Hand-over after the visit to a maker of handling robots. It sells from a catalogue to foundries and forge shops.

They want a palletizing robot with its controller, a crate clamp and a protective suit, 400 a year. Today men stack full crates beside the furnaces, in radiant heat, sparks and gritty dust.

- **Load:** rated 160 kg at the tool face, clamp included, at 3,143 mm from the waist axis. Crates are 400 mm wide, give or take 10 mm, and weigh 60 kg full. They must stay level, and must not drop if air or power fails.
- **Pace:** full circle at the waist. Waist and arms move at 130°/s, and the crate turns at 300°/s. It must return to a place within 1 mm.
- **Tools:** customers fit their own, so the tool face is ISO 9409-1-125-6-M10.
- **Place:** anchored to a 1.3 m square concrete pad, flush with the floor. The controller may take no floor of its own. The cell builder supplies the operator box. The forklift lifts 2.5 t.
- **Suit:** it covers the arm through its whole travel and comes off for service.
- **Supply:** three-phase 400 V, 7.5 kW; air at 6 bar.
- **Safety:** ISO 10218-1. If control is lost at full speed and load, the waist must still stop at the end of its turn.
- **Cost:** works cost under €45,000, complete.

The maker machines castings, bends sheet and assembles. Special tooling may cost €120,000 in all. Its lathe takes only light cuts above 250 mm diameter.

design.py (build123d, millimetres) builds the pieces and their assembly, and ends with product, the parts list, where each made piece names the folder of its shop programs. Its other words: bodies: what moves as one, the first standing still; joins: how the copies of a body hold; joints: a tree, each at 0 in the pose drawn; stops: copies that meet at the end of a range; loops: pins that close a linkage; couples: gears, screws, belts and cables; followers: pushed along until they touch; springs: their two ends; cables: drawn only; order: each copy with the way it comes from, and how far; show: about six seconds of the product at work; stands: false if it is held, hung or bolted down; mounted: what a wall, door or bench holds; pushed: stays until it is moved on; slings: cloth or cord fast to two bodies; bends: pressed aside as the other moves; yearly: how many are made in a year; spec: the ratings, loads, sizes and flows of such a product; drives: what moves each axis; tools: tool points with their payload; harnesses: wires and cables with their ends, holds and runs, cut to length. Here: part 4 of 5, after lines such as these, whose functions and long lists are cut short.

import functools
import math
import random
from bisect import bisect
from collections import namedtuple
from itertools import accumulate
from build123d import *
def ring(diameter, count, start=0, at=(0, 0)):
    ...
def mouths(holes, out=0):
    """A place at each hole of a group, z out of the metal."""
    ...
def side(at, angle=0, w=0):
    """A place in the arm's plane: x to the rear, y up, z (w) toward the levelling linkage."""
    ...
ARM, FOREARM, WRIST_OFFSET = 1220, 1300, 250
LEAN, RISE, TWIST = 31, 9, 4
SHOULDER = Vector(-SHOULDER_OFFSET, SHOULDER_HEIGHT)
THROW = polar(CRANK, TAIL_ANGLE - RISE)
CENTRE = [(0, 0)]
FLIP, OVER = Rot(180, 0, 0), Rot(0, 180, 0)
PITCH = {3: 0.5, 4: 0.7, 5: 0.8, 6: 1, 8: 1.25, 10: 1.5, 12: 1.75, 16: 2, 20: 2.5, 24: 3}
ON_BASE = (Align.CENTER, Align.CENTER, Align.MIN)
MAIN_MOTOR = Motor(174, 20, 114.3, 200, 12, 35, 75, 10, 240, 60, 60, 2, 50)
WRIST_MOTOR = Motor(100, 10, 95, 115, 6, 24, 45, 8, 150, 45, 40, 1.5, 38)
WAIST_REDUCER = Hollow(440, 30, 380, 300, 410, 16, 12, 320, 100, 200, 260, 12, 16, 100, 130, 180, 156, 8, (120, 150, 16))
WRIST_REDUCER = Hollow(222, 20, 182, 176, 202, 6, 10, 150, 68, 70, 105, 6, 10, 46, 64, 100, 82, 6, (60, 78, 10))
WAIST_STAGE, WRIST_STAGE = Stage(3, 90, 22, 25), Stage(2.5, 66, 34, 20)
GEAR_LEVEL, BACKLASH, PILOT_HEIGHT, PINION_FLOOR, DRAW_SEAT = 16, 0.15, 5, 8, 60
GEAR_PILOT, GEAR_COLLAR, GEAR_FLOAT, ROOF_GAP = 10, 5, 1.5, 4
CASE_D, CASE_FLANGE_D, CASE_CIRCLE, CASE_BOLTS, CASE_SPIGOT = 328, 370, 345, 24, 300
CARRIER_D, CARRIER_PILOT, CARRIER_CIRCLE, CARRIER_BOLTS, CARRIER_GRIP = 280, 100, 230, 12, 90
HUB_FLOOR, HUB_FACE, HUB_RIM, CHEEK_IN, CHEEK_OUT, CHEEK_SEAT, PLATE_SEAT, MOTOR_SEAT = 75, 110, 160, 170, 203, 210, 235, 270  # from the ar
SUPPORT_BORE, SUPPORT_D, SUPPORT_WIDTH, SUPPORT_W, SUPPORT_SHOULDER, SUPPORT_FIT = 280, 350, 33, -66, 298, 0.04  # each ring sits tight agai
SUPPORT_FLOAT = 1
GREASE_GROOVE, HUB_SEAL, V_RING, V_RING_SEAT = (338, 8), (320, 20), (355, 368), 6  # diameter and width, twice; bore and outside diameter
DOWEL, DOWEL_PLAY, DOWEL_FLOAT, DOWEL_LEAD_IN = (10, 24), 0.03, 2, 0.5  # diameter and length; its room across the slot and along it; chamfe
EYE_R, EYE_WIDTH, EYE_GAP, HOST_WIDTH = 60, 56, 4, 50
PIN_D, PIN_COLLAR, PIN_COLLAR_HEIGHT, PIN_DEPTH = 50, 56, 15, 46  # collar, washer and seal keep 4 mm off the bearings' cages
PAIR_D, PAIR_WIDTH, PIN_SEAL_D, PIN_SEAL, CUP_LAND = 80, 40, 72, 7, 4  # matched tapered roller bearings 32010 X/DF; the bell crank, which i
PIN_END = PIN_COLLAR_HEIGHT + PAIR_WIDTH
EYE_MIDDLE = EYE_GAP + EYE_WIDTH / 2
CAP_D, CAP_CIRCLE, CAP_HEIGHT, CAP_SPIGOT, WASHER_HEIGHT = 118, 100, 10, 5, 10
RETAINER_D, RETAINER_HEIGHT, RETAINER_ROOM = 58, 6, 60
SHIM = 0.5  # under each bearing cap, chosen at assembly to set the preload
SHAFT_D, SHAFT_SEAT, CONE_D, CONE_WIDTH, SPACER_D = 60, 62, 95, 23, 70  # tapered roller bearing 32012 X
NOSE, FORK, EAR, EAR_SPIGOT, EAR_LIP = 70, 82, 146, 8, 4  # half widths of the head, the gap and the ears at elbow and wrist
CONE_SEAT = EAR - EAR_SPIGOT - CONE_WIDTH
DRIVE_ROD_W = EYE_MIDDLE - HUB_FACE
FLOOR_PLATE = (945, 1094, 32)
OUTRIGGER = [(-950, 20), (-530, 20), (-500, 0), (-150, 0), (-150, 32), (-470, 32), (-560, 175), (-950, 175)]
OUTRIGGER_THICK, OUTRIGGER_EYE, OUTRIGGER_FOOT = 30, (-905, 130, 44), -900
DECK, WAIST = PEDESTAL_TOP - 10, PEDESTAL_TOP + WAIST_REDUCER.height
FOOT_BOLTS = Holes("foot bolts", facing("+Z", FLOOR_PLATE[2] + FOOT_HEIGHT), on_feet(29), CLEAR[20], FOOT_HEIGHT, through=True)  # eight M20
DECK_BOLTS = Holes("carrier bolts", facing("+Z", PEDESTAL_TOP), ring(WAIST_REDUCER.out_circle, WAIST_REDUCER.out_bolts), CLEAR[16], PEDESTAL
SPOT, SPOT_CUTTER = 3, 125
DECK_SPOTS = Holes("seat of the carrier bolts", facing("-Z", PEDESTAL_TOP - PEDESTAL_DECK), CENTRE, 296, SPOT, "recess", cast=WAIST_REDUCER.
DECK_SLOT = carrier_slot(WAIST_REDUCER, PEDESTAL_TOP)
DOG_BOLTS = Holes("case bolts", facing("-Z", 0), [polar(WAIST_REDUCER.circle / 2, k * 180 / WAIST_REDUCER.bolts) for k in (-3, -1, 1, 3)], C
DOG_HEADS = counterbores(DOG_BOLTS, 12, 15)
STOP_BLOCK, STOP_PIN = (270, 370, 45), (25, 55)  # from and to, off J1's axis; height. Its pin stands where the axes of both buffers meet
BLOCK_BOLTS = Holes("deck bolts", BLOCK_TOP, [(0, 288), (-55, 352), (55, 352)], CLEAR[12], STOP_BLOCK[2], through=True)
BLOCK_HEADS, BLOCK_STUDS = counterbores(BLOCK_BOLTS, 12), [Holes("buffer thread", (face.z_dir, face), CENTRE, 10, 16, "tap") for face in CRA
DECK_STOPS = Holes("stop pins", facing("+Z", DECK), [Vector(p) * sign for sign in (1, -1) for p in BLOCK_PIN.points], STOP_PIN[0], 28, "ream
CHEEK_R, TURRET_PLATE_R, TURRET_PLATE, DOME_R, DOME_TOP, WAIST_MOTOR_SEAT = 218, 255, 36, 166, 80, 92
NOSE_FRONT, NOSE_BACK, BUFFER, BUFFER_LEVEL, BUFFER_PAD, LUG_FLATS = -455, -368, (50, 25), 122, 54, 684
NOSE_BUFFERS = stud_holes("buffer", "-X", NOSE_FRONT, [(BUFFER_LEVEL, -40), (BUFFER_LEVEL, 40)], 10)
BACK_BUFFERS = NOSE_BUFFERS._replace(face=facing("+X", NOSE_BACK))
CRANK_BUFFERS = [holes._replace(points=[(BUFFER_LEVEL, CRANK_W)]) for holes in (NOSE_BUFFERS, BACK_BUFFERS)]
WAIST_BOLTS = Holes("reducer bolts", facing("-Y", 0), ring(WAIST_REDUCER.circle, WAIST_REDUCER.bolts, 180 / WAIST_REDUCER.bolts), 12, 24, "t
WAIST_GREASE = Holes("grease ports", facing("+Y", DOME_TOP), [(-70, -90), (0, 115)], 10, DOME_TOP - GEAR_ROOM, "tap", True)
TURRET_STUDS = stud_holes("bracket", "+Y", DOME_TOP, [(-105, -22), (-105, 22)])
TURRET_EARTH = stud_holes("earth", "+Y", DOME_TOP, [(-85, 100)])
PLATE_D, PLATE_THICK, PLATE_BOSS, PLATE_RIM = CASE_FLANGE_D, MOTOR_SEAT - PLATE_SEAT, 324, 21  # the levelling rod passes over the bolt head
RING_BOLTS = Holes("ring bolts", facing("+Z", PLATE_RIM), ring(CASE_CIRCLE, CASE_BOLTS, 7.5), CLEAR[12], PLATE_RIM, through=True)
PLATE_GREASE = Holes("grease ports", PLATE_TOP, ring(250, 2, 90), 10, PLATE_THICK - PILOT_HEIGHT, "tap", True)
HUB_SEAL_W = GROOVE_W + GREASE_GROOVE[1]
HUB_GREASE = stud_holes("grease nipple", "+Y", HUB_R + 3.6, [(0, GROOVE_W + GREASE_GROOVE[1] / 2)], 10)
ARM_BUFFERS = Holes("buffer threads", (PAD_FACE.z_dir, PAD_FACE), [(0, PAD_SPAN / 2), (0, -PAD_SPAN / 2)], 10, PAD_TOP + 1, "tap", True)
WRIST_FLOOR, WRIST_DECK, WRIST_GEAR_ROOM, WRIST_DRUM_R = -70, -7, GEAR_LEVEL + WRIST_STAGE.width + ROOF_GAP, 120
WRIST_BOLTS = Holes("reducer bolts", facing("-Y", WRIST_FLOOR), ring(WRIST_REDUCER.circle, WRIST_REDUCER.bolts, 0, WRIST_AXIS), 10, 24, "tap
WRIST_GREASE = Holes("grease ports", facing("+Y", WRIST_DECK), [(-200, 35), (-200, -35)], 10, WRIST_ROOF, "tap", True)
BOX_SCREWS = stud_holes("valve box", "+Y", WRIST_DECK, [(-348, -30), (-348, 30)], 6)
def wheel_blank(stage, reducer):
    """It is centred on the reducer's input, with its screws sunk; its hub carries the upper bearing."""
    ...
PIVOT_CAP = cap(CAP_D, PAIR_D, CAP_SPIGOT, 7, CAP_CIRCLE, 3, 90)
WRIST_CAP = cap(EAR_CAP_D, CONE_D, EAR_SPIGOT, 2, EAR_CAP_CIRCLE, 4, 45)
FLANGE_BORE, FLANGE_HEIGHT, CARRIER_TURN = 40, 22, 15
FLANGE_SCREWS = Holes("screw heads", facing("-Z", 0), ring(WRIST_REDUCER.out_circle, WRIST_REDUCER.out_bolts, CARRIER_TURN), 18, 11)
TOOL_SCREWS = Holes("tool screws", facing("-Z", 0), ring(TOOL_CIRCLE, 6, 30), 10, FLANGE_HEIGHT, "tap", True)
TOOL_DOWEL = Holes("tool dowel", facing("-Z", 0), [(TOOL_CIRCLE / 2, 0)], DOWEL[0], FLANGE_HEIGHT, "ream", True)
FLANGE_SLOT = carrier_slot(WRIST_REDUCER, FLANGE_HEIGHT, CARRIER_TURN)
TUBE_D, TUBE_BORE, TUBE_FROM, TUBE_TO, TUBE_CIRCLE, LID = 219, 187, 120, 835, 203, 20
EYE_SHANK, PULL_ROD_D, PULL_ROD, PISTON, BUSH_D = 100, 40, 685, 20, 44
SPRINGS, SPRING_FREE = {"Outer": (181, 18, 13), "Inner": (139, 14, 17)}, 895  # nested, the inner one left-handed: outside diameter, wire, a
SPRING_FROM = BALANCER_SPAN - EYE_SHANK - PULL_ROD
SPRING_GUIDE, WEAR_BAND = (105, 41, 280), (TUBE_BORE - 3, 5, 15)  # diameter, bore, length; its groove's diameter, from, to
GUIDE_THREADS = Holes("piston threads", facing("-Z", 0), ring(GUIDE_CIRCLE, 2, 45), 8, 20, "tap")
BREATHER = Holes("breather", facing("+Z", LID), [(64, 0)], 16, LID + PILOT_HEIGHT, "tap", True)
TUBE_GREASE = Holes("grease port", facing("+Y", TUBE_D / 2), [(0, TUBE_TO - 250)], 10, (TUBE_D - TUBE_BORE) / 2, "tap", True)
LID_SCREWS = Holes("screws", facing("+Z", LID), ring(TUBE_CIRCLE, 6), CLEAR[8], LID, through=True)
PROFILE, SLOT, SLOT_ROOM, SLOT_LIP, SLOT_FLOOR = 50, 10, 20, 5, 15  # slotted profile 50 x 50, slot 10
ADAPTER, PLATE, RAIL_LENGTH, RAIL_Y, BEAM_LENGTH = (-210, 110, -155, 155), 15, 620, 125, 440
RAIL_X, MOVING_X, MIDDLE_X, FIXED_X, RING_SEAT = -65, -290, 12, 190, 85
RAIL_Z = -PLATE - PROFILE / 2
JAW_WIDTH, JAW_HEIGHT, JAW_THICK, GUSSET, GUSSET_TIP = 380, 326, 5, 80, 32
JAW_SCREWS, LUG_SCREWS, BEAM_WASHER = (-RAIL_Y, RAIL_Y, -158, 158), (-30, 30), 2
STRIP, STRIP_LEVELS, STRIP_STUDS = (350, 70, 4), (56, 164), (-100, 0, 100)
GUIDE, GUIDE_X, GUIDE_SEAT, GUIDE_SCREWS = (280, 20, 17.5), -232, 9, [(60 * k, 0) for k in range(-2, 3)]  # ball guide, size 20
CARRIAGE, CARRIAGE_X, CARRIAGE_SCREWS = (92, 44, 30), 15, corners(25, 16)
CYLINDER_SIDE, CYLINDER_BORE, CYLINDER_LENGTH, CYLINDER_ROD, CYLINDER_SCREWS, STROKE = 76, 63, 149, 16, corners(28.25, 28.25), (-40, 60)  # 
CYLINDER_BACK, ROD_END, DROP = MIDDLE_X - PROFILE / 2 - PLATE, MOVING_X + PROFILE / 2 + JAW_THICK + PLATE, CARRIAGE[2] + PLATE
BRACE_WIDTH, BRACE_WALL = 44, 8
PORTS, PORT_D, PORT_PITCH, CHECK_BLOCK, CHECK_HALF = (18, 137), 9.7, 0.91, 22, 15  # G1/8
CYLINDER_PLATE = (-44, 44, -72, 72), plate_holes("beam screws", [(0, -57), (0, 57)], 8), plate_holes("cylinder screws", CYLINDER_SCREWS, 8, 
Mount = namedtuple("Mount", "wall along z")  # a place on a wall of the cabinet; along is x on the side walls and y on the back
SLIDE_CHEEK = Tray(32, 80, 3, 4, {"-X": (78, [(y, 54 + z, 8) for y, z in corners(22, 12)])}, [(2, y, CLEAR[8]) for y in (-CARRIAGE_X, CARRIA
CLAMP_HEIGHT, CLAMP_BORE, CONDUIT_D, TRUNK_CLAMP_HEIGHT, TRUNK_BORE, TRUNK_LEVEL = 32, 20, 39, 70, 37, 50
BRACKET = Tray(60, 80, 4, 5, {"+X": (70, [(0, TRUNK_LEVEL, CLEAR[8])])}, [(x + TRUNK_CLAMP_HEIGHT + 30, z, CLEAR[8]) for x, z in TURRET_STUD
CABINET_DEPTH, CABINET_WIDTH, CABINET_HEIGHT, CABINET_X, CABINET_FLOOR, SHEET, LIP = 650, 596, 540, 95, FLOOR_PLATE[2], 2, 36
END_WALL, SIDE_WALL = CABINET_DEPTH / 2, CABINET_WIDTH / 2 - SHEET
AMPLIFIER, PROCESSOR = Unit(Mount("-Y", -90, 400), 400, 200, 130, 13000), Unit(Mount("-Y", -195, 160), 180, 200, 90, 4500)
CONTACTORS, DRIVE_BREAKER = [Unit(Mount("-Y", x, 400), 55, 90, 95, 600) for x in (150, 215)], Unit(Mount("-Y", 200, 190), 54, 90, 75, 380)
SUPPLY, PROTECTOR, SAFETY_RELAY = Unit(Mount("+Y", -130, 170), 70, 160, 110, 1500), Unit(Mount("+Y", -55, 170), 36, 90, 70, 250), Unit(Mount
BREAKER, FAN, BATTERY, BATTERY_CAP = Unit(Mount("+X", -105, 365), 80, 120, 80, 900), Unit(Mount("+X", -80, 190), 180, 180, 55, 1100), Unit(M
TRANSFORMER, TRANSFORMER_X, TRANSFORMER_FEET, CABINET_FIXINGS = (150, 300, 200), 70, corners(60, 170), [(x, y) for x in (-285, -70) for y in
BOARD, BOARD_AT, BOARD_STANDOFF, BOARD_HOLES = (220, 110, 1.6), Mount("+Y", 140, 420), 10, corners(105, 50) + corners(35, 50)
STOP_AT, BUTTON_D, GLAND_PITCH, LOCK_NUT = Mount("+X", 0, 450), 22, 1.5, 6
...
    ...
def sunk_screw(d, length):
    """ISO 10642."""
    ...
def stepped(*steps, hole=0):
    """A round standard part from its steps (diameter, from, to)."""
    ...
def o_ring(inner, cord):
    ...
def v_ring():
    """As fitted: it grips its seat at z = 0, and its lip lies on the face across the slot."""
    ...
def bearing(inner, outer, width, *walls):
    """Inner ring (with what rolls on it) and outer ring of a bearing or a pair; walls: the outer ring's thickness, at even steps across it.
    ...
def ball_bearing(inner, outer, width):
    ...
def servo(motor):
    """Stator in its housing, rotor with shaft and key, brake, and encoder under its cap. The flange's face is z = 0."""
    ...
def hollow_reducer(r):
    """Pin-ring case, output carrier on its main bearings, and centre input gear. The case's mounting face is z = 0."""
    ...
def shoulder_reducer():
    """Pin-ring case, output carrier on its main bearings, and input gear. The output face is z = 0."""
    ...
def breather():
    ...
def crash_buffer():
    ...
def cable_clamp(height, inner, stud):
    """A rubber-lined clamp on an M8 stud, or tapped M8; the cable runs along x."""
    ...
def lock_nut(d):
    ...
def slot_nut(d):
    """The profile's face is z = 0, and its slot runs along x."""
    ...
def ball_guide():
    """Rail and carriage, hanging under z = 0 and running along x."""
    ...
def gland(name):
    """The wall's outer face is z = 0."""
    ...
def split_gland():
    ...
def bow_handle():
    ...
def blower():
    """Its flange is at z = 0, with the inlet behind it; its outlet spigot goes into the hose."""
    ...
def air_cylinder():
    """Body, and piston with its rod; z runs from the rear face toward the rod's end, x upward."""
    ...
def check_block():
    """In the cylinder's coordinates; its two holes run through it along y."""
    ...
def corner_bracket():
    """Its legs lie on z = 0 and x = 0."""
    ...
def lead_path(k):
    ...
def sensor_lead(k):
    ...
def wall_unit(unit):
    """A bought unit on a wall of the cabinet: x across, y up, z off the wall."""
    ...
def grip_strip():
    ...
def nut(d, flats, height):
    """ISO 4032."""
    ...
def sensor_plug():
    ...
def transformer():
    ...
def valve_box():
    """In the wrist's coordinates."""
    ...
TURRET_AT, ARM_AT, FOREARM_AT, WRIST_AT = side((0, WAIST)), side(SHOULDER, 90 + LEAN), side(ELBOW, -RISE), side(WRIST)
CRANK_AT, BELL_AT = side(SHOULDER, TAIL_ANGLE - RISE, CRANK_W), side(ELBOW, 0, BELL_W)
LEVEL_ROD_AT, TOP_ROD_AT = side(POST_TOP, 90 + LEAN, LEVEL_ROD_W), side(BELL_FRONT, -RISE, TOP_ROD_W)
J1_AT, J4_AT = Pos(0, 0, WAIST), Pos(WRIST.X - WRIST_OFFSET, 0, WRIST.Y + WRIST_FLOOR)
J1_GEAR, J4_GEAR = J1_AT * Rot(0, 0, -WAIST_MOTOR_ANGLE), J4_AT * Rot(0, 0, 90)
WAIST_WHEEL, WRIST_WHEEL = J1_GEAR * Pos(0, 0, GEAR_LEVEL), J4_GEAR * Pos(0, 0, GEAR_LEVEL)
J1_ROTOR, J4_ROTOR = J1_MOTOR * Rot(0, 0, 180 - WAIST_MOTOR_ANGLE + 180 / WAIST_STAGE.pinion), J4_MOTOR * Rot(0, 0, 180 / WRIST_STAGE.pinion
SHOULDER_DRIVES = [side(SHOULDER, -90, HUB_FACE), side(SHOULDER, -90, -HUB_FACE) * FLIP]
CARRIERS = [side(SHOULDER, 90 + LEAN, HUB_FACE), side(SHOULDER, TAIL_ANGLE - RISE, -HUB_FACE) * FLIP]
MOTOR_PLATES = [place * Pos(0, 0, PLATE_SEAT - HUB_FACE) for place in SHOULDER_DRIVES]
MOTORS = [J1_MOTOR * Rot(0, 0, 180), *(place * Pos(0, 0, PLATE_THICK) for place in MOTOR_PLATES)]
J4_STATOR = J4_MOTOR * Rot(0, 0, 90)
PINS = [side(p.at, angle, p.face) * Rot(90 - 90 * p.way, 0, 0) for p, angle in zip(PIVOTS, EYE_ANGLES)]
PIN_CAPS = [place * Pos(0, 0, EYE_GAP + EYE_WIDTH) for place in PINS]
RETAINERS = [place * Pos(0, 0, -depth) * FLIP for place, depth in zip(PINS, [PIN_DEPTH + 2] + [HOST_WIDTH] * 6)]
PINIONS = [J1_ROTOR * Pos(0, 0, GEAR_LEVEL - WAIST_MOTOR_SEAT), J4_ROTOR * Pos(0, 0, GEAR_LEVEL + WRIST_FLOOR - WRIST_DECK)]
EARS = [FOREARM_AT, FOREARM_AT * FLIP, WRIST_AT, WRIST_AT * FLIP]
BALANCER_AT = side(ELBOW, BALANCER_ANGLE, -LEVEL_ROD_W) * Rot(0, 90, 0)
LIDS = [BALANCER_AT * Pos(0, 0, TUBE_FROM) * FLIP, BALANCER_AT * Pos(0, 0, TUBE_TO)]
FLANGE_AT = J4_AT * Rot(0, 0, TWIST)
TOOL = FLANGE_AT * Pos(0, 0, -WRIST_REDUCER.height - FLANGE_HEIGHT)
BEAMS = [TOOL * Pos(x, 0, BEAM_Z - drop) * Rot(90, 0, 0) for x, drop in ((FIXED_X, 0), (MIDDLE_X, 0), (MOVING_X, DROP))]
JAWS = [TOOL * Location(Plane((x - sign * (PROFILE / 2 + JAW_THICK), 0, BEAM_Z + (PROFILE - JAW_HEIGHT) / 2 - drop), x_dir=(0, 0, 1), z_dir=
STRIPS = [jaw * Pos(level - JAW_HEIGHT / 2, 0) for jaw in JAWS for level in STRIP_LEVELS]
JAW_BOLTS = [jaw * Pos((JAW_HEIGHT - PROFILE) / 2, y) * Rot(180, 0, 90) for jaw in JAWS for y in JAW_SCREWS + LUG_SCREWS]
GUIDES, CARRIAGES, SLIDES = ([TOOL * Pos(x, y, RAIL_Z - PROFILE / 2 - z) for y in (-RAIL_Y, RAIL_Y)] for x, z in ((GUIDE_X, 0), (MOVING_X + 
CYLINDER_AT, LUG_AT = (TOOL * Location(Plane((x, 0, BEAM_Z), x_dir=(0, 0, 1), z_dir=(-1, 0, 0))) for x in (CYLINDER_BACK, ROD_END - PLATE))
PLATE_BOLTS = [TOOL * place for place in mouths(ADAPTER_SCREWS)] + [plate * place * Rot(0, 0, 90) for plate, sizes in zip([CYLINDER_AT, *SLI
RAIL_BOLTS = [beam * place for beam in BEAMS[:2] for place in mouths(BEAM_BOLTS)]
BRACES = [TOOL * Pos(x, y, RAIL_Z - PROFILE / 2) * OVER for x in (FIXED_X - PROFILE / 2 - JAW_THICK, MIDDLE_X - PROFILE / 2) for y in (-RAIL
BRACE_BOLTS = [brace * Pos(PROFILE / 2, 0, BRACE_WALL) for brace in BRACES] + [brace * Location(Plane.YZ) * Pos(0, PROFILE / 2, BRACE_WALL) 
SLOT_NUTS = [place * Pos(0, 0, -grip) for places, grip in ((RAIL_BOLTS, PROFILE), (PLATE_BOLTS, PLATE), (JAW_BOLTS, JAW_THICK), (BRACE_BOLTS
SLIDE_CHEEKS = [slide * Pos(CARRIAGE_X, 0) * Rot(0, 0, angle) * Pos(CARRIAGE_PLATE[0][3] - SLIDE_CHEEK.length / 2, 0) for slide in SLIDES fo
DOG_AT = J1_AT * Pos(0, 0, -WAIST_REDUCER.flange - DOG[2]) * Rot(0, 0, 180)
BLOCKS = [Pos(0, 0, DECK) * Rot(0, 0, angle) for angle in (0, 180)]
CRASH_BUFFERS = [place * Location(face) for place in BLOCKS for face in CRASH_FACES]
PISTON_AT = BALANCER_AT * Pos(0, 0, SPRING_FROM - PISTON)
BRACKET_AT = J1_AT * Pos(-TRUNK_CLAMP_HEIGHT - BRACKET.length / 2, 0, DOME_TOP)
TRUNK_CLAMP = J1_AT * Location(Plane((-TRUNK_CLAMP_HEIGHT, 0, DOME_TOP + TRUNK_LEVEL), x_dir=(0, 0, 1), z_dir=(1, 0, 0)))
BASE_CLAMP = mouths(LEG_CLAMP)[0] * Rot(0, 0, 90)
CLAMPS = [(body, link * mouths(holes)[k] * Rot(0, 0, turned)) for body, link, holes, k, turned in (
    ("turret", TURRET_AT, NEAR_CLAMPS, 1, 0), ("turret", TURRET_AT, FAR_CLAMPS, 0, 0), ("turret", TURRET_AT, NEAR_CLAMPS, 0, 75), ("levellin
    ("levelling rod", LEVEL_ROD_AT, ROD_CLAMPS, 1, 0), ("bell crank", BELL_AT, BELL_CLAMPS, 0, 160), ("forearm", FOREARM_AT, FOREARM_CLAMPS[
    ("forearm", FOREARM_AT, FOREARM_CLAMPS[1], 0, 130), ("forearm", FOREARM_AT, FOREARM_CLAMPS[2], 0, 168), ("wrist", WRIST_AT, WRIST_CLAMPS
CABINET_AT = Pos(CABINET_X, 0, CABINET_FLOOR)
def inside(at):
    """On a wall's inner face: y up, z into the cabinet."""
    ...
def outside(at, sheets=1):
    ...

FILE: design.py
BOARD_PLACE, TRANSFORMER_AT = inside(BOARD_AT) * Pos(0, 0, BOARD_STANDOFF), CABINET_AT * Pos(TRANSFORMER_X, 0)
FRONT_AT, STAND_AT = CABINET_AT * Location(Plane.YZ.offset(-END_WALL - SHEET)), Pos(CABINET_X + STAND_X, 0, ROOF)
VENT_AT, DOOR_AT = (FRONT_AT * Pos(sum(edges) / 2, COVER_MIDDLE, -SHEET) for edges in (VENT_EDGES, DOOR_EDGES))
CABINET_SCREWS = [*(outside(at, 1 + (at.wall[1] == "X")) for screws in PANEL_SCREWS for at in screws), *(outside(at, 2) for at in HOOD_SCREWS + COVER_SCREWS), *(STAND_AT * Pos(x, y, STAND.thick) for x, y, _ in STAND.holes)]
EARTH_POINTS = [*map(inside, EARTH_STUDS), TURRET_AT * mouths(TURRET_EARTH)[0]]
BLOWER_AT = Location(Plane((CABINET_X + END_WALL - STAND.thick, 0, BLOWER_LEVEL), x_dir=(0, 0, 1), z_dir=(-1, 0, 0)))
OUTRIGGERS = [side((0, 0), 0, w) for w in (FLOOR_PLATE[1] / 2, -FLOOR_PLATE[1] / 2 - OUTRIGGER_THICK)]
ROD_SEAM_AT, TOP_SEAM_AT, BELL_SEAM_AT = (link * Pos(0, 0, -EYE_WIDTH / 2) for link in (LEVEL_ROD_AT, TOP_ROD_AT, BELL_AT))
CUFFS = [Pos(INLET_X, 0, INLET_LEVEL - CUFF_BEND), WRIST_AT * Location(Plane((HOOD_INLET[0] + CUFF_BEND, OUTLET_LEVEL, -HOOD_INLET[1]), x_dir=(0, -1, 0), z_dir=(-1, 0, 0)))]
CUFF_MOUTH = CUFFS[0] * Location(Plane((CUFF_BEND + CUFF_SPIGOT, 0, CUFF_BEND), z_dir=(-1, 0, 0)))


def around(places, points, z=0, turned=Rot()):
    return [place * Pos(Vector(p).X, Vector(p).Y, z) * turned for place in places for p in points]


def each(places, part, z=0):
    return [place * Pos(0, 0, z) * part for place in places]


def into(link, holes):
    return [link * place for place in mouths(holes)]


def sunk(link, holes):
    return [link * place for place in mouths(holes, -holes.depth)]


BUFFERS = [*into(TURRET_AT, NOSE_BUFFERS), *into(TURRET_AT, BACK_BUFFERS), *into(ARM_AT, ARM_BUFFERS), *(into(TURRET_AT, holes)[0] for holes in CRANK_BUFFERS)]

if __name__ == "__main__":
    main_stator, main_rotor, main_brake, main_encoder = servo(MAIN_MOTOR)
    wrist_stator, wrist_rotor, wrist_brake, wrist_encoder = servo(WRIST_MOTOR)
    waist_case, waist_carrier, waist_input = hollow_reducer(WAIST_REDUCER)
    wrist_case, wrist_carrier, wrist_input = hollow_reducer(WRIST_REDUCER)
    shoulder_case, shoulder_carrier, shoulder_input = shoulder_reducer()
    pair_cones, pair_cups = bearing(PIN_D, PAIR_D, PAIR_WIDTH, 7, 3, 7)
    hub_inner, hub_outer = bearing(PIN_D, PAIR_D, PAIR_WIDTH, 4.5, 8, 4.5)
    ear_cone, ear_cup = bearing(SHAFT_D, CONE_D, CONE_WIDTH, 3, 7)
    support_inner, support_outer = bearing(SUPPORT_BORE, SUPPORT_D, SUPPORT_WIDTH, 12, 12)
    waist_inner, waist_outer = ball_bearing(*WAIST_REDUCER.bearing)
    wrist_inner, wrist_outer = ball_bearing(*WRIST_REDUCER.bearing)
    cylinder_body, cylinder_rod = air_cylinder()
    guide_rail, guide_carriage = ball_guide()
    blower_hose, floor_hose, arm_hose, wrist_hose = hoses()
    grease_ports = [*into(TURRET_AT, WAIST_GREASE), *around(MOTOR_PLATES, PLATE_GREASE.points, PLATE_THICK), *into(WRIST_AT, WRIST_GREASE)]
    retainers = RETAINERS + [place * FLIP for place in PINIONS]
    assembly = Compound(children=[
        make_floor_plate(),  # Floor plate-1
        *each(OUTRIGGERS, make_outrigger()),  # Outrigger
        *each([place * mouths(OUTRIGGER_HOLE)[0] for place in OUTRIGGERS], stepped((16, -30, 10), (44, 10, OUTRIGGER[0][1]))),  # Levelling foot
        make_pedestal(),  # Pedestal-1
        *each(mouths(FOOT_BOLTS), stepped((37, 0, SPOT), hole=21), -SPOT),  # Foot washer
        *each(mouths(FOOT_BOLTS), hex_bolt(20, 65)),  # Foot bolt
        CABINET_AT * make_cabinet_chassis(),  # Cabinet chassis-1
        Pos(CABINET_X, 0, ROOF) * FLIP * make_cabinet_hood(),  # Cabinet hood-1
        inside(Mount("+X", 0, PANEL_MIDDLE)) * Pos(0, 0, -SHEET) * make_cabinet_back(),  # Cabinet back-1
        FRONT_AT * Pos(0, PANEL_MIDDLE) * make_cabinet_frame(),  # Cabinet frame-1
        DOOR_AT * make_cabinet_door(),  # Cabinet door-1
        *each(around([DOOR_AT], HANDLES, 0, FLIP), bow_handle()),  # Door handle
        VENT_AT * make_vent_cover(),  # Vent cover-1
        VENT_AT * Pos(0, 0, SHEET) * Box(*FILTER_MAT, align=ON_BASE),  # Filter mat-1
        *each(CABINET_SCREWS, stepped((10, 0, 0.6), hole=5.3)),  # Cabinet washer
        *each(CABINET_SCREWS, stepped((4.8, -13, 0), (9.1, 0, 3.9)), 0.6),  # Cabinet screw
        *each(around([CABINET_AT], CABINET_FIXINGS, SHEET), cap_screw(8, 16)),  # Cabinet bolt
        TRANSFORMER_AT * Pos(0, 0, SHEET) * transformer(),  # Transformer-1
        *each(around([TRANSFORMER_AT], TRANSFORMER_FEET), stepped((6, 0, 16))),  # Transformer stud
        *each(around([TRANSFORMER_AT], TRANSFORMER_FEET, SHEET + 4), nut(6, 10, 5.2)),  # Transformer nut
        *each(EARTH_POINTS, stepped((15, 0, 0.8), hole=8.4)),  # Earth washer
        *each(EARTH_POINTS, stepped((8, -12, 24), (16, 0.8, 10), (14, 12, 19))),  # Earth stud
        *each(map(outside, EARTH_STUDS), nut(8, 13, 6.8)),  # Earth nut
        inside(AMPLIFIER.at) * wall_unit(AMPLIFIER),  # Servo amplifier-1
        inside(PROCESSOR.at) * wall_unit(PROCESSOR),  # Processor unit-1
        inside(SUPPLY.at) * wall_unit(SUPPLY),  # Power supply-1
        *each([inside(unit.at) for unit in CONTACTORS], wall_unit(CONTACTORS[0])),  # Contactor
        inside(DRIVE_BREAKER.at) * wall_unit(DRIVE_BREAKER),  # Drive breaker-1
        inside(PROTECTOR.at) * wall_unit(PROTECTOR),  # Circuit protector-1
        inside(SAFETY_RELAY.at) * wall_unit(SAFETY_RELAY),  # Safety relay-1
        inside(BATTERY.at) * wall_unit(BATTERY),  # Battery box-1
        inside(BREAKER.at) * wall_unit(BREAKER),  # Main breaker-1
        inside(FAN.at) * wall_unit(FAN),  # Fan-1
        *each([*map(outside, UNIT_SCREWS), *around([BLOWER_AT], BLOWER_SCREWS, -STAND.thick, FLIP), *around([DOOR_AT], HANDLE_SCREWS, SHEET)], cap_screw(5, 12)),  # Unit screw
        inside(STOP_AT) * Pos(0, 0, -SHEET) * stepped((40, -34, -20), (30, -20, 0), (BUTTON_D, 0, 50)),  # Stop button-1
        inside(STOP_AT) * lock_nut(BUTTON_D),  # Button nut-1
        *each(map(outside, GLANDS["Robot"][2]), split_gland()),  # Robot cable gland
        *each(map(inside, GLANDS["Robot"][2]), lock_nut(GLANDS["Robot"][0])),  # Robot gland nut
        *each(map(outside, GLANDS["Mains"][2]), gland("Mains")),  # Mains gland
        *each(map(inside, GLANDS["Mains"][2]), lock_nut(GLANDS["Mains"][0])),  # Mains gland nut
        *each(map(outside, GLANDS["Operator"][2]), gland("Operator")),  # Operator gland
        *each(map(inside, GLANDS["Operator"][2]), lock_nut(GLANDS["Operator"][0])),  # Operator gland nut
        *each(map(outside, GLANDS["Small"][2]), gland("Small")),  # Small gland
        *each(map(inside, GLANDS["Small"][2]), lock_nut(GLANDS["Small"][0])),  # Small gland nut
        STAND_AT * make_blower_stand(),  # Blower stand-1
        BLOWER_AT * blower(),  # Suit blower-1
        BOARD_PLACE * make_stop_board(),  # Stop board-1
        *each(around([BOARD_PLACE], BOARD_HOLES, -BOARD_STANDOFF), stepped((6, 0, BOARD_STANDOFF), hole=3)),  # Board spacer
        *each(around([BOARD_PLACE], BOARD_HOLES, -BOARD_STANDOFF - SHEET, FLIP) + around([BOARD_PLACE], BOARD_HOLES, BOARD[2]), cap_screw(3, 6)),  # Board screw
        TURRET_AT * make_turret(),  # Turret-1
        J1_AT * Rot(0, 0, 180 / WAIST_REDUCER.bolts) * waist_case,  # Waist reducer case-1
        J1_AT * waist_carrier,  # Waist reducer carrier-1
        J1_GEAR * waist_input,  # Waist reducer input-1
        J1_AT * Pos(0, 0, -1.2) * o_ring(WAIST_REDUCER.spigot + 5, 3),  # Waist O-ring-1
        *each([place for place in into(TURRET_AT, WAIST_BOLTS) if place.position.X > 1 - DOG_BOLTS.points[0].X], cap_screw(12, 50), WAIST_REDUCER.flange),  # Waist case bolt
        DOG_AT * make_stop_dog(),  # Stop dog-1
        *each(sunk(DOG_AT, DOG_HEADS), cap_screw(12, 90)),  # Dog bolt
        Pos(0, 0, DECK) * make_stop_ring(),  # Stop ring-1
        *each(mouths(DECK_STOPS), stepped((STOP_PIN[0], 0, STOP_PIN[1])), -DECK_STOPS.depth),  # Stop pin
        *each(BLOCKS, make_stop_block()),  # Stop block
        *each(around(BLOCKS, BLOCK_BOLTS.points, STOP_BLOCK[2] - BLOCK_HEADS.depth), cap_screw(12, 50)),  # Block bolt
        *each(CRASH_BUFFERS, crash_buffer()),  # Crash buffer
        *each(mouths(DECK_SLOT), stepped((DOWEL[0], 0, DOWEL[1])), -DOWEL[1] / 2),  # Deck dowel
        *each(mouths(DECK_BOLTS._replace(face=DECK_SPOTS.face)), stepped((30, 0, SPOT), hole=17), -SPOT),  # Deck washer
        *each(mouths(DECK_BOLTS._replace(face=DECK_SPOTS.face)), cap_screw(16, 80)),  # Deck bolt
        WAIST_WHEEL * make_waist_gear(),  # Waist gear-1
        *each(sunk(WAIST_WHEEL, wheel_blank(WAIST_STAGE, WAIST_REDUCER).holes[1]), cap_screw(8, 30)),  # Waist gear screw
        WAIST_WHEEL * Pos(0, 0, WAIST_STAGE.width + GEAR_COLLAR) * waist_inner,  # Waist gear bearing inner-1
        WAIST_WHEEL * Pos(0, 0, WAIST_STAGE.width + GEAR_COLLAR) * waist_outer,  # Waist gear bearing outer-1
        PINIONS[0] * make_waist_pinion(),  # Waist pinion-1
        J1_AT * make_waist_tube(),  # Waist tube-1
        J1_AT * stepped((WAIST_REDUCER.tube + 20, DOME_TOP - 12, DOME_TOP), hole=WAIST_REDUCER.tube),  # Waist seal-1
        *each(MOTORS, o_ring(round(MAIN_MOTOR.pilot), MAIN_MOTOR.cord), -0.4 * MAIN_MOTOR.cord),  # Main motor O-ring
        *each(MOTORS, main_stator),  # Main motor stator
        *each([J1_ROTOR, *MOTORS[1:]], main_rotor),  # Main motor rotor
        *each(MOTORS, main_brake),  # Main motor brake
        *each(MOTORS, main_encoder),  # Main motor encoder
        *each(around(MOTORS, ring(MAIN_MOTOR.circle, 4, 45), MAIN_MOTOR.flange), cap_screw(12, 35)),  # Main motor screw
        *each(SHOULDER_DRIVES, shoulder_case),  # Shoulder reducer case
        *each(CARRIERS, shoulder_carrier),  # Shoulder reducer carrier
        *each(SHOULDER_DRIVES, shoulder_input),  # Shoulder reducer input
        *each(around(SHOULDER_DRIVES, CENTRE, DRAW_SEAT, FLIP), cap_screw(8, 40)),  # Draw bolt
        *each(around(CARRIERS, ring(CARRIER_CIRCLE, CARRIER_BOLTS), CARRIER_GRIP), cap_screw(16, 120)),  # Carrier bolt
        *each(MOTOR_PLATES, o_ring(CASE_SPIGOT + 10, 3), -1.2),  # Shoulder O-ring
        *each(MOTOR_PLATES, make_motor_plate()),  # Motor plate
        *each(around(MOTOR_PLATES, RING_BOLTS.points, PLATE_RIM), cap_screw(12, 65)),  # Ring bolt
        *each(grease_ports[::2] + into(BALANCER_AT, TUBE_GREASE) + into(ARM_AT, HUB_GREASE), stepped((10, -10, 0), (13, 0, 5), (6.5, 5, 13))),  # Grease nipple
        *each(grease_ports[1::2], stepped((10, -10, 0), (14, 0, 4))),  # Outlet plug
        ARM_AT * make_lower_arm(),  # Lower arm-1
        *each(BUFFERS, stepped((10, -13, 0), (BUFFER[0], 0, BUFFER[1]))),  # Buffer
        ARM_AT * Pos(0, 0, SUPPORT_W - SUPPORT_FLOAT) * support_inner,  # Support bearing inner-1
        ARM_AT * Pos(0, 0, SUPPORT_W) * support_outer,  # Support bearing outer-1
        ARM_AT * Pos(0, 0, HUB_SEAL_W) * stepped((HUB_SEAL[0], 0, HUB_SEAL[1]), hole=SUPPORT_BORE),  # Hub seal-1
        ARM_AT * Pos(0, 0, -HUB_FLOOR) * v_ring(),  # Hub V-ring-1
        CRANK_AT * make_crank(),  # Crank-1
        side(SHOULDER + THROW, 90 + LEAN, DRIVE_ROD_W) * make_drive_rod(),  # Drive rod-1
        FOREARM_AT * make_forearm(),  # Forearm-1
        BELL_AT * make_bell_crank(),  # Bell crank-1
        LEVEL_ROD_AT * make_levelling_rod(),  # Levelling rod-1
        TOP_ROD_AT * make_top_rod(),  # Top rod-1
        WRIST_AT * make_wrist_housing(),  # Wrist housing-1
        FOREARM_AT * make_elbow_shaft(),  # Elbow shaft-1
        WRIST_AT * make_wrist_shaft(),  # Wrist shaft-1
        *each(EARS[1::2], make_bearing_spacer()),  # Bearing spacer
        *each(EARS, stepped((CONE_D, 0, 10), hole=SPACER_D), FORK + EAR_LIP),  # Ear seal
        *each(EARS, ear_cone, CONE_SEAT),  # Ear bearing cone
        *each(EARS, ear_cup, CONE_SEAT),  # Ear bearing cup
        *each(EARS, stepped((CONE_D - 0.2, 0, SHIM), hole=CONE_D - 10), EAR - EAR_SPIGOT),  # Ear shim
        *each(EARS[:2], make_elbow_cap(), EAR),  # Elbow cap
        *each(EARS[2:], make_wrist_cap(), EAR),  # Wrist cap
        *each(around(EARS, WRIST_CAP.holes[0].points, EAR + CAP_HEIGHT), sunk_screw(6, 20)),  # Ear cap screw
        *each(PINS[:7], make_pivot_pin()),  # Pivot pin
        *each(retainers, make_pin_retainer()),  # Pin retainer
        *each(retainers, sunk_screw(8, 20), RETAINER_HEIGHT),  # Retainer screw
        *each(PINS, stepped((PIN_SEAL_D, 0, PIN_SEAL), hole=PIN_COLLAR), EYE_GAP),  # Pivot seal
        *each(EARS[:2], stepped((PIN_SEAL_D, 0, PIN_SEAL), hole=SHAFT_D), EAR + 2),  # Elbow seal
        *each(PINS[:8], pair_cones, PIN_COLLAR_HEIGHT),  # Pivot bearing cones
        *each(PINS[:8], pair_cups, PIN_COLLAR_HEIGHT),  # Pivot bearing cups
        *each(PINS[8:], hub_inner, PIN_COLLAR_HEIGHT),  # Hub bearing inner
        *each(PINS[8:], hub_outer, PIN_COLLAR_HEIGHT),  # Hub bearing outer
        *each(PINS, make_end_washer(), PIN_END),  # End washer
        *each(PINS, sunk_screw(12, 30), PIN_END + WASHER_HEIGHT),  # End bolt
        *each(PINS, stepped((PAIR_D - 0.2, 0, SHIM), hole=PAIR_D - 2 * CUP_LAND), PIN_END),  # Pivot shim
        *each(PIN_CAPS, make_pivot_cap()),  # Pivot cap
        *each(around(PIN_CAPS, PIVOT_CAP.holes[0].points, CAP_HEIGHT), sunk_screw(6, 20)),  # Pivot cap screw
        BALANCER_AT * make_balancer_tube(),  # Balancer tube-1
        LIDS[0] * make_balancer_head(),  # Balancer head-1
        *each(into(LIDS[0], BREATHER), breather()),  # Breather
        LIDS[1] * make_balancer_gland(),  # Balancer gland-1
        LIDS[1] * stepped((BUSH_D, -LID, LID), hole=PULL_ROD_D + 0.1),  # Balancer bush-1
        *each(around(LIDS, LID_SCREWS.points, LID), cap_screw(8, 35)),  # Balancer screw
        *each([PINS[7], PINS[6]], make_balancer_eye(), EYE_MIDDLE),  # Balancer eye
        BALANCER_AT * Pos(0, 0, SPRING_FROM) * make_balancer_rod(),  # Balancer rod-1
        PISTON_AT * make_balancer_piston(),  # Balancer piston-1
        PISTON_AT * stepped((TUBE_BORE - 0.1, *WEAR_BAND[1:]), hole=WEAR_BAND[0]),  # Wear band-1
        PISTON_AT * Pos(0, 0, PISTON) * make_spring_guide(),  # Spring guide-1
        *each(into(PISTON_AT, GUIDE_THREADS), cap_screw(8, 35)),  # Balancer screw
        *each([BALANCER_AT * Pos(0, 0, TUBE_FROM + PILOT_HEIGHT), PISTON_AT * FLIP], hex_bolt(20, 50)),  # Balancer bolt
        BALANCER_AT * Pos(0, 0, SPRING_FROM + PULL_ROD + 30) * stepped((20, -60, 0)),  # Balancer stud-1
        BALANCER_AT * Pos(0, 0, SPRING_FROM) * make_outer_spring(),  # Outer spring-1

        BALANCER_AT * Pos(0, 0, SPRING_FROM) * make_inner_spring(),  # Inner spring-1
        J4_AT * wrist_case,  # Wrist reducer case-1
        FLANGE_AT * Rot(0, 0, CARRIER_TURN) * wrist_carrier,  # Wrist reducer carrier-1
        J4_GEAR * wrist_input,  # Wrist reducer input-1
        J4_AT * Pos(0, 0, -1.2) * o_ring(WRIST_REDUCER.spigot + 5, 3),  # Wrist O-ring-1
        *each(into(WRIST_AT, WRIST_BOLTS), cap_screw(10, 40), WRIST_REDUCER.flange),  # Wrist case bolt
        WRIST_WHEEL * make_wrist_gear(),  # Wrist gear-1
        *each(sunk(WRIST_WHEEL, wheel_blank(WRIST_STAGE, WRIST_REDUCER).holes[1]), cap_screw(6, 25)),  # Wrist gear screw
        WRIST_WHEEL * Pos(0, 0, WRIST_STAGE.width + GEAR_COLLAR) * wrist_inner,  # Wrist gear bearing inner-1
        WRIST_WHEEL * Pos(0, 0, WRIST_STAGE.width + GEAR_COLLAR) * wrist_outer,  # Wrist gear bearing outer-1
        PINIONS[1] * make_wrist_pinion(),  # Wrist pinion-1
        J4_AT * make_wrist_tube(),  # Wrist tube-1
        J4_AT * Pos(0, 0, WRIST_DECK - WRIST_FLOOR) * stepped((WRIST_REDUCER.tube + 16, -8, 0), hole=WRIST_REDUCER.tube),  # Wrist seal-1
        J4_STATOR * Pos(0, 0, -0.4 * WRIST_MOTOR.cord) * o_ring(WRIST_MOTOR.pilot, WRIST_MOTOR.cord),  # Wrist motor O-ring-1
        J4_STATOR * wrist_stator,  # Wrist motor stator-1
        J4_ROTOR * wrist_rotor,  # Wrist motor rotor-1
        J4_STATOR * wrist_brake,  # Wrist motor brake-1
        J4_STATOR * wrist_encoder,  # Wrist motor encoder-1
        *each(around([J4_STATOR], ring(WRIST_MOTOR.circle, 4, 45), WRIST_MOTOR.flange), cap_screw(6, 20)),  # Wrist motor screw
        WRIST_AT * valve_box(),  # Valve box-1
        *each(into(WRIST_AT, BOX_SCREWS), cap_screw(6, 16), 5),  # Valve box screw
        TOOL * make_tool_flange(),  # Tool flange-1
        *each(into(TOOL, FLANGE_SCREWS), cap_screw(10, 30), -FLANGE_SCREWS.depth),  # Flange screw
        BRACKET_AT * make_cable_bracket(),  # Cable bracket-1
        *each([*into(TURRET_AT, TURRET_STUDS), TRUNK_CLAMP * FLIP], cap_screw(8, 16), BRACKET.thick),  # Bracket screw
        TRUNK_CLAMP * cable_clamp(TRUNK_CLAMP_HEIGHT, TRUNK_BORE, False),  # Trunk clamp-1
        BASE_CLAMP * cable_clamp(CLAMP_HEIGHT, TRUNK_BORE, True),  # Leg clamp-1
        *each([place for _, place in CLAMPS[:2] + CLAMPS[4:]], cable_clamp(CLAMP_HEIGHT, CLAMP_BORE, True)),  # Cable clamp
        *each([place for _, place in CLAMPS[2:4]], cable_clamp(CLAMP_HEIGHT, CONDUIT_D, True)),  # Conduit clamp
        TOOL * make_adapter_plate(),  # Adapter plate-1
        TOOL * make_centring_ring(),  # Centring ring-1
        *each([TOOL * Pos(Vector(at) + Vector(0, 0, z)) for at, z in zip(TOOL_DOWEL.points + FLANGE_SLOT.points, (0, FLANGE_HEIGHT))], stepped((DOWEL[0], 0, DOWEL[1])), -DOWEL[1] / 2),  # Flange dowel
        *each(into(TOOL, TOOL_SCREWS), cap_screw(10, 35), PLATE),  # Adapter screw
        *each([TOOL * Pos(RAIL_X, y, RAIL_Z) * Rot(0, 90, 0) for y in (-RAIL_Y, RAIL_Y)], make_clamp_rail()),  # Clamp rail
        *each(BEAMS[:2], make_cross_beam()),  # Cross beam
        BEAMS[2] * make_moving_beam(),  # Moving beam-1
        *each(SLOT_NUTS, slot_nut(8)),  # Slot nut
        *each(PLATE_BOLTS[:6] + around(JAW_BOLTS[:2], CENTRE, BRACE_WALL), cap_screw(8, 25)),  # Plate screw
        *each(BRACES, corner_bracket()),  # Corner bracket
        *each(BRACE_BOLTS, cap_screw(8, 20)),  # Corner screw
        *each(SLIDE_CHEEKS, make_slide_cheek()),  # Slide cheek
        *each(PLATE_BOLTS[6:], cap_screw(8, 30), SLIDE_CHEEK.thick),  # Cheek screw
        *each(RAIL_BOLTS, stepped((24, 0, BEAM_WASHER), hole=8.4)),  # Beam washer
        *each(RAIL_BOLTS, cap_screw(8, 65), BEAM_WASHER),  # Beam screw
        *each(JAWS, make_jaw_plate()),  # Jaw plate
        *each(JAW_BOLTS[2:-2], cap_screw(8, 16)),  # Jaw screw
        LUG_AT * make_rod_lug(),  # Rod lug-1
        *each(JAW_BOLTS[-2:], cap_screw(8, 30), PLATE),  # Lug screw
        *each(STRIPS, grip_strip()),  # Grip strip
        *each(around(STRIPS, [(0, y) for y in STRIP_STUDS], JAW_THICK), nut(6, 10, 5.2)),  # Strip nut
        *each(GUIDES, guide_rail),  # Guide rail
        *each(around(GUIDES, GUIDE_SCREWS, 0, FLIP), slot_nut(5)),  # Guide nut
        *each(around(GUIDES, GUIDE_SCREWS, -GUIDE_SEAT, FLIP), cap_screw(5, 20)),  # Guide screw
        *each(CARRIAGES, guide_carriage),  # Guide carriage
        *each(SLIDES, make_carriage_plate()),  # Carriage plate
        *each(around(CARRIAGES, CARRIAGE_SCREWS, -DROP, FLIP), sunk_screw(5, 20)),  # Carriage screw
        CYLINDER_AT * make_cylinder_plate(),  # Cylinder plate-1
        *each(into(CYLINDER_AT, CYLINDER_PLATE[2]), sunk_screw(8, 25)),  # Cylinder screw
        CYLINDER_AT * cylinder_body,  # Cylinder body-1
        CYLINDER_AT * cylinder_rod,  # Cylinder rod-1
        CYLINDER_AT * check_block(),  # Check valve block-1
        *each([CYLINDER_AT * Pos(0, CYLINDER_SIDE / 2, z) * Rot(-90, 0, 0) for z in PORTS], stepped((PORT_D, -6, CHECK_BLOCK), (15, CHECK_BLOCK, CHECK_BLOCK + 5))),  # Banjo bolt
        LUG_AT * cap_screw(10, 30),  # Rod screw-1
        TOOL * sensor_lead(0),  # Long sensor lead-1
        TOOL * sensor_lead(1),  # Short sensor lead-1
        *each([TOOL * Location(Plane(lead_path(k).position_at(1), z_dir=lead_path(k).tangent_at(1))) for k in (0, 1)], sensor_plug()),  # Sensor plug
        side((0, 0)) * make_skirt_panel(),  # Skirt panel-1
        side((0, 0)) * OVER * make_far_skirt_panel(),  # Far skirt panel-1
        *each(pleat_places(PLEATS["Elbow pleat"]), make_elbow_pleat()),  # Elbow pleat
        *each(pleat_places(PLEATS["Rear pleat"]), make_rear_pleat()),  # Rear pleat
        *each(pleat_places(PLEATS["Front pleat"]), make_front_pleat()),  # Front pleat
        side((0, 0)) * make_left_turret_cover(),  # Left turret cover-1
        side((0, 0)) * OVER * make_right_turret_cover(),  # Right turret cover-1
        side((0, 0)) * make_left_arm_cover(),  # Left arm cover-1
        side((0, 0)) * OVER * make_right_arm_cover(),  # Right arm cover-1
        side((0, 0)) * make_left_elbow_cover(),  # Left elbow cover-1
        side((0, 0)) * OVER * make_right_elbow_cover(),  # Right elbow cover-1
        BELL_SEAM_AT * make_bell_crank_cover(),  # Bell crank cover-1
        BELL_SEAM_AT * make_bell_cover_back(),  # Bell cover back-1
        *each([side(POCKET_AT), side(POCKET_AT) * OVER], make_motor_pocket(), POCKET_SEAT + CLOTH),  # Motor pocket
        FOREARM_AT * make_left_forearm_sleeve(),  # Left forearm sleeve-1
        FOREARM_AT * OVER * make_right_forearm_sleeve(),  # Right forearm sleeve-1
        WRIST_AT * make_left_wrist_hood(),  # Left wrist hood-1
        WRIST_AT * OVER * make_right_wrist_hood(),  # Right wrist hood-1
        TOP_SEAM_AT * make_top_rod_sleeve(),  # Top rod sleeve-1
        TOP_SEAM_AT * make_top_sleeve_back(),  # Top sleeve back-1
        ROD_SEAM_AT * make_rod_sleeve(),  # Rod sleeve-1
        ROD_SEAM_AT * make_rod_sleeve_back(),  # Rod sleeve back-1
        *each([ROD_SEAM_AT, ROD_SEAM_AT * Pos(ARM, 0) * Rot(0, 0, 180)], make_rod_boot()),  # Rod boot
        *each(strap_places(), hose_strap()),  # Hose strap
        *each(CUFFS, hose_cuff()),  # Hose cuff
        *each([*CUFFS, CUFF_MOUTH, BLOWER_AT * Pos(0, 0, BLOWER_LENGTH + 12)], stepped((HOSE_D + 6, -12, 2), hole=HOSE_D)),  # Cuff band
        TOP_SEAM_AT * Pos(LINE_ON_ROD[-1][0] - 15, 0, -CLOTH) * lead_tie(),  # Lead tie-1
        blower_hose,  # Blower hose-1
        floor_hose,  # Floor hose-1
        arm_hose,  # Arm hose-1
        wrist_hose,  # Wrist hose-1
    ])


# ================================================================ product
def copies(piece, count, first=1):
    return [f"{piece}-{k}" for k in range(first, first + count)]


def ones(*pieces, number=1):
    return [f"{piece}-{number}" for piece in pieces]


def several(count, *pieces, first=1):
    return [copy for piece in pieces for copy in copies(piece, count, first)]


def made(material, finish, *pieces):
    return {piece: {"folder": piece.lower().replace(" ", "_"), "material": material, "finish": finish} for piece in pieces}


def unit(name, **parts):
    """The parts of one bought unit: piece -> (grams, finish, threads)."""
    return {piece.replace("_", " "): {"bought": name, "material": "steel", "grams": grams, "finish": finish, **({"threads": threads[0]} if threads else {})} for piece, (grams, finish, *threads) in parts.items()}


def item(name, material, finish, grams, threads=()):
    return {"bought": name, "material": material, "finish": finish, "grams": grams, **({"threads": threads} if threads else {})}


def threads(d, z0, z1, points=CENTRE, male=False, pitch=GLAND_PITCH):
    return [{"male": male, "d": d, "pitch": PITCH.get(d, pitch), "from": [Vector(p).X, Vector(p).Y, z0], "to": [Vector(p).X, Vector(p).Y, z1]} for p in points]


def cabinet_item(name, sizes, finish):
    return item(name, "steel", finish, sizes.grams, threads(5, 0, 14, unit_screws(sizes)))


def carrier_threads(r):
    return threads(r.out_bolt, -r.height, 2.2 * r.out_bolt - r.height, ring(r.out_circle, r.out_bolts))


def shaft_thread(motor):
    return threads(8, -motor.shaft_length, 20 - motor.shaft_length)


def input_threads(r):
    return threads(r.gear_screw, GEAR_LEVEL, 0, ring(r.gear_circle, 6))


YELLOW, GREY, BLACK, RED, SILVER = "#f0c419 paint", "#3b3f44 paint", "black paint", "#b3202a plastic", "aluminium"
# Screws in the arm are class 12.9 and go in with threadlocker, plugs and reducer faces with sealant; neither is listed as a join
SCREWS = {"Foot bolt": "ISO4017 M20x65", "Cabinet screw": "TAPPING 4.8x13", "Transformer stud": "STUD M6x16", "Transformer nut": "ISO4032 M6", "Unit screw": "ISO4762 M5x12", "Board screw": "ISO4762 M3x6",
          "Waist case bolt": "ISO4762 M12x50", "Deck bolt": "ISO4762 M16x80", "Waist gear screw": "ISO4762 M8x30", "Main motor screw": "ISO4762 M12x35", "Carrier bolt": "ISO4762 M16x120",
          "Ring bolt": "ISO4762 M12x65", "Ear cap screw": "ISO10642 M6x20", "Pivot cap screw": "ISO10642 M6x20", "End bolt": "ISO10642 M12x30", "Balancer screw": "ISO4762 M8x35",
          "Balancer bolt": "ISO4017 M20x50", "Balancer stud": "ROD M20x60", "Wrist case bolt": "ISO4762 M10x40", "Wrist gear screw": "ISO4762 M6x25", "Wrist motor screw": "ISO4762 M6x20",
          "Valve box screw": "ISO4762 M6x16", "Flange screw": "ISO4762 M10x30", "Bracket screw": "ISO4762 M8x16", "Adapter screw": "ISO4762 M10x35", "Plate screw": "ISO4762 M8x25",
          "Beam screw": "ISO4762 M8x65", "Jaw screw": "ISO4762 M8x16", "Lug screw": "ISO4762 M8x30", "Rod screw": "ISO4762 M10x30", "Strip nut": "ISO4032 M6", "Earth nut": "ISO4032 M8",
          "Guide screw": "ISO4762 M5x20", "Carriage screw": "ISO10642 M5x20", "Cylinder screw": "ISO10642 M8x25", "Retainer screw": "ISO10642 M8x20", "Cabinet bolt": "ISO4762 M8x16",
          "Draw bolt": "ISO4762 M8x40", "Flange dowel": "ISO2338 10x24", "Corner screw": "ISO4762 M8x20", "Cheek screw": "ISO4762 M8x30",
          "Dog bolt": "ISO4762 M12x90", "Block bolt": "ISO4762 M12x50", "Stop pin": "ISO2338 25x55", "Deck dowel": "ISO2338 10x24", "Deck washer": "ISO7089 M16", "Foot washer": "ISO7089 M20",  # washers 300 HV
          "Waist O-ring": "ORING 305x3", "Shoulder O-ring": "ORING 310x3", "Wrist O-ring": "ORING 181x3", "Main motor O-ring": "ORING 114x2", "Wrist motor O-ring": "ORING 95x1.5"}
HOSES = ones("Floor hose", "Arm hose", "Wrist hose")  # one hose of 6.9 m, parted at its two straps
PORT_THREADS = [{"male": False, "d": PORT_D, "pitch": PORT_PITCH, "from": [0, CYLINDER_SIDE / 2, z], "to": [0, CYLINDER_SIDE / 2 - 6, z]} for z in PORTS]
PIECES = {
    **made("mild steel S235", BLACK, "Floor plate", "Outrigger"), **made("ductile iron", GREY, "Pedestal"),
    **made("ductile iron", YELLOW, "Turret", "Lower arm", "Crank", "Drive rod", "Forearm", "Balancer eye"),
    **made("aluminium A356", YELLOW, "Bell crank", "Levelling rod", "Top rod", "Wrist housing"), **made("steel C45", YELLOW, "Motor plate"), **made("acetal (POM)", "white plastic", "Spring guide"),
    **made("alloy steel 42CrMo4", "steel", "Elbow shaft", "Wrist shaft", "Pivot pin", "Waist gear", "Wrist gear", "Waist pinion", "Wrist pinion"), **made("alloy steel 42CrMo4", "blackened steel", "Stop ring"),
    **made("steel C45", "blackened steel", "Pivot cap", "Wrist cap", "Elbow cap", "End washer", "Tool flange", "Centring ring", "Stop block", "Stop dog"), **made("steel C45", "steel", "Bearing spacer", "Waist tube", "Wrist tube"),
    **made("ductile iron", "steel", "Balancer piston"), **made("mild steel S235", "blackened steel", "Pin retainer"), **made("mild steel S235", GREY, "Blower stand"),
    **made("steel C45", "chrome", "Balancer rod"), **made("mild steel S235", YELLOW, "Balancer tube", "Balancer head", "Balancer gland", "Cable bracket"), **made("spring steel", "blackened steel", *(f"{name} spring" for name in SPRINGS)),
    **made("steel DC01", GREY, "Cabinet chassis", "Cabinet hood", "Cabinet back", "Cabinet frame", "Cabinet door", "Vent cover"), **made("FR4", "green", "Stop board"),
    **made("aluminium 6063-T6", "aluminium", "Clamp rail", "Cross beam", "Moving beam"), **made("aluminium 6061-T6", BLACK, "Adapter plate"),
    **made("aluminium 5052-H32", "aluminium", "Jaw plate", "Slide cheek"), **made("aluminium 6061-T6", "aluminium", "Carriage plate", "Cylinder plate", "Rod lug"),
    **made("fabric", SILVER, "Skirt panel", "Far skirt panel", *PLEATS, "Left turret cover", "Right turret cover", "Left arm cover", "Right arm cover", "Left elbow cover", "Right elbow cover", "Bell crank cover", "Bell cover back",
           "Motor pocket", "Left forearm sleeve", "Right forearm sleeve", "Left wrist hood", "Right wrist hood", "Top rod sleeve", "Top sleeve back", "Rod sleeve", "Rod sleeve back", "Rod boot"),  # aluminised aramid cloth
    **{piece: {"bought": name} for piece, name in SCREWS.items()},
    **unit("AC servo motor 200 V 5.5 kW, 30 N m at 28 A, 4000 rpm, with 24 V brake and absolute encoder", Main_motor_stator=(17000, BLACK), Main_motor_rotor=(6500, "steel", shaft_thread(MAIN_MOTOR)), Main_motor_brake=(5500, BLACK), Main_motor_encoder=(600, RED)),
    **unit("AC servo motor 200 V 2.5 kW, 8 N m at 11 A, 5000 rpm, with 24 V brake and absolute encoder", Wrist_motor_stator=(4800, BLACK), Wrist_motor_rotor=(1900, "steel", shaft_thread(WRIST_MOTOR)), Wrist_motor_brake=(1700, BLACK), Wrist_motor_encoder=(300, RED)),
    **unit("hollow cycloidal reducer RV-320C, 35.61:1, with main bearings", Waist_reducer_case=(31000, BLACK), Waist_reducer_carrier=(44500, "steel", carrier_threads(WAIST_REDUCER)), Waist_reducer_input=(4000, "steel", input_threads(WAIST_REDUCER))),
    **unit("hollow cycloidal reducer RV-50C, 32.54:1, with main bearings", Wrist_reducer_case=(5600, BLACK), Wrist_reducer_carrier=(8000, "steel", carrier_threads(WRIST_REDUCER)), Wrist_reducer_input=(1000, "steel", input_threads(WRIST_REDUCER))),
    **unit("cycloidal reducer RV-450E, 171:1, with main bearings", Shoulder_reducer_case=(21000, BLACK), Shoulder_reducer_carrier=(44000, "steel"), Shoulder_reducer_input=(1400, "steel")),
    **unit("tapered roller bearing 32012 X, 60 x 95 x 23", Ear_bearing_cone=(400, "steel"), Ear_bearing_cup=(200, "steel")),
    **unit("matched tapered roller bearing pair 32010 X/DF, 50 x 80 x 40", Pivot_bearing_cones=(520, "steel"), Pivot_bearing_cups=(260, "steel")),
    **unit("angular contact ball bearings 7010 AC, paired back to back with spacers, 50 x 80 x 40", Hub_bearing_inner=(350, "steel"), Hub_bearing_outer=(260, "steel")),
    **unit("full-complement cylindrical roller bearing NCF 1856 V, 280 x 350 x 33, greased", Support_bearing_inner=(4200, "steel"), Support_bearing_outer=(2900, "steel")),
    **unit("deep groove ball bearing 61824, 120 x 150 x 16", Waist_gear_bearing_inner=(370, "steel"), Waist_gear_bearing_outer=(280, "steel")),
    **unit("deep groove ball bearing 61812, 60 x 78 x 10", Wrist_gear_bearing_inner=(62, "steel"), Wrist_gear_bearing_outer=(48, "steel")),
    **unit("compact air cylinder 63 x 100, 6 bar", Cylinder_body=(1300, GREY, threads(8, 0, 16, CYLINDER_SCREWS) + PORT_THREADS),
           Cylinder_rod=(450, "chrome", threads(10, CYLINDER_BACK - ROD_END, CYLINDER_BACK - ROD_END - 20))),
    **unit("linear ball guide, size 20, long carriage on a 280 mm rail", Guide_rail=(620, "steel"), Guide_carriage=(390, "steel", threads(5, -CARRIAGE[2], 6 - CARRIAGE[2], CARRIAGE_SCREWS))),
    "Circuit protector": cabinet_item("two-pole circuit breaker 250 V 6 A", PROTECTOR, "grey plastic"),
    "Battery box": cabinet_item("encoder backup battery box 6 V with screw cap and 1 A fuse", BATTERY, "black plastic"),
    "Suit blower": item("inline duct fan 24 V 24 W, 130 m3/h", "PA6", "black plastic", 550, threads(5, 0, 14, BLOWER_SCREWS)),
    "Servo amplifier": cabinet_item("four-axis servo amplifier 200 V, 3 x 160 A and 80 A peak, with braking resistor and fused 24 V outputs", AMPLIFIER, "aluminium"),
    "Processor unit": cabinet_item("robot processor and axis control unit 24 V 36 W", PROCESSOR, "#f0c419 plastic"),
    "Power supply": cabinet_item("power supply 200 V to 24 V 10 A", SUPPLY, "aluminium"),
    "Contactor": cabinet_item("three-pole contactor 32 A with mirror contact, coil 24 V", CONTACTORS[0], "grey plastic"),
    "Drive breaker": cabinet_item("three-pole circuit breaker 250 V, set to 22 A", DRIVE_BREAKER, "grey plastic"),
    "Safety relay": cabinet_item("two-channel safety relay 24 V, PL e, with cross-short detection, monitored reset and three 6 A contacts", SAFETY_RELAY, "#f0c419 plastic"),
    "Main breaker": cabinet_item("three-pole circuit breaker 400 V 16 A with lockable rotary handle", BREAKER, "black plastic"),
    "Fan": cabinet_item("filter fan 172 mm 24 V 18 W, 200 m3/h", FAN, "black plastic"), "Filter mat": item("filter mat G3, 190 x 392 x 10", "felt", "black fabric", 15),
    "Door handle": item("bow handle 120 mm, tapped M5", "steel", "chrome", 100, threads(5, 0, 14, ring(HANDLE[0], 2))),
    "Transformer": item("three-phase transformer 400 V to 200 V, 7.5 kVA", "steel", "blackened steel", 55000),
    "Stop button": item("emergency stop button 22 mm, two break contacts 24 V 3 A", "PA6", RED, 70, threads(BUTTON_D, 0, 50, male=True)),
    **{piece: item(f"lock nut M{d} x 1.5", "brass", "nickel", d // 2, threads(d, 0, LOCK_NUT)) for piece, d in (("Button nut", BUTTON_D), *((f"{name} gland nut", d) for name, (d, *_) in GLANDS.items()))},
    **{piece: item(f"cable gland M{d} x 1.5" + ", split, with ten slit seals" * (not hole), "PA6", "black plastic", d * d // 35, threads(d, 0, -12, male=True))
       for piece, (d, hole, _) in zip(("Robot cable gland", "Mains gland", "Operator gland", "Small gland"), GLANDS.values())},
    "Valve box": item("5/2 double-solenoid valve 24 V 2 W with regulator and pressure switch, in a junction box with 3 inputs", "aluminium", YELLOW, 1100),  # it stays as set when power fails
    "Check valve block": item("double pilot-operated check valve with throttles, G1/8, for cylinder ports", "aluminium", "aluminium", 260),
    "Banjo bolt": item("banjo bolt G1/8", "brass", "nickel", 18, threads(PORT_D, 0, -6, male=True, pitch=PORT_PITCH)), "Corner bracket": item("gusseted corner bracket 50 x 50, slot 10", "aluminium", "aluminium", 110),
    "Board spacer": item("threaded spacer M3 x 10", "brass", "brass", 2, threads(3, 0, BOARD_STANDOFF)),
    "Levelling foot": item("levelling foot M16", "steel", "blackened steel", 180, threads(16, 10, -30, male=True)),
    "Buffer": item("rubber buffer 50 x 25 with M10 stud", "steel", "black rubber", 95, threads(10, 0, -13, male=True)),
    "Crash buffer": item("crash buffer 60 x 36 x 120 with M10 stud: polyurethane nose on an aluminium honeycomb core, 50 kN over 80 mm", "aluminium", "black plastic", 210, threads(10, 0, -13, male=True)),
    "Breather": item("breather plug M16 with sintered bronze filter", "brass", "brass", 22, threads(BREATHER.d, 0, -10, male=True)),
    "Grease nipple": item("grease nipple M10", "steel", "zinc steel", 12, threads(10, 0, -10, male=True)),
    "Cable clamp": item("lined cable clamp 20 mm with M8 stud", "steel", "zinc steel", 70, threads(8, 0, -12, male=True)),
    "Conduit clamp": item("conduit clamp 39 mm with strain relief and M8 stud", "steel", "zinc steel", 110, threads(8, 0, -12, male=True)),
    "Trunk clamp": item("lined cable clamp 37 mm, tapped M8", "steel", "zinc steel", 140, threads(8, 0, 18)),
    "Leg clamp": item("lined cable clamp 37 mm with M8 stud", "steel", "zinc steel", 110, threads(8, 0, -12, male=True)),
    "Waist seal": item("shaft seal 100 x 120 x 12", "rubber NBR", "black rubber", 70), "Wrist seal": item("shaft seal 46 x 62 x 8", "rubber NBR", "black rubber", 18),
    "Hub seal": item("shaft seal 280 x 320 x 20", "rubber NBR", "black rubber", 480), "Hub V-ring": item("V-ring seal VL-350", "rubber NBR", "black rubber", 40),
    "Ear seal": item("shaft seal 70 x 95 x 10", "rubber NBR", "black rubber", 50), "Pivot seal": item("shaft seal 56 x 72 x 7", "rubber NBR", "black rubber", 20), "Elbow seal": item("shaft seal 60 x 72 x 7", "rubber NBR", "black rubber", 16),
    "Balancer bush": item("wrapped bronze bush 40 x 44 x 40", "bronze", "bronze", 88), "Wear band": {**item("piston guide tape 10 x 1.5, cut to length", "PTFE", "brown plastic", 19), "flexible": True},
    "Grip strip": item("steel-backed rubber grip pad 350 x 70 with three M6 studs", "steel", "black rubber", 350, threads(6, 0, 12, [(0, y) for y in STRIP_STUDS], True)),
    "Earth stud": item("earth stud M8 with collar and lock nut", "brass", "brass", 28, threads(8, 0, -14, male=True)),
    "Earth washer": item("toothed lock washer DIN 6797 A 8.4", "steel", "zinc steel", 1),
    "Slot nut": item("T-slot nut M8, slot 10", "steel", "zinc steel", 20, threads(8, -1, 2 - SLOT_FLOOR)),
    "Guide nut": item("T-slot nut M5, slot 10", "steel", "zinc steel", 22, threads(5, -1, 2 - SLOT_FLOOR)), "Beam washer": item("large washer ISO 7093 8.4 x 24", "steel", "zinc steel", 6),
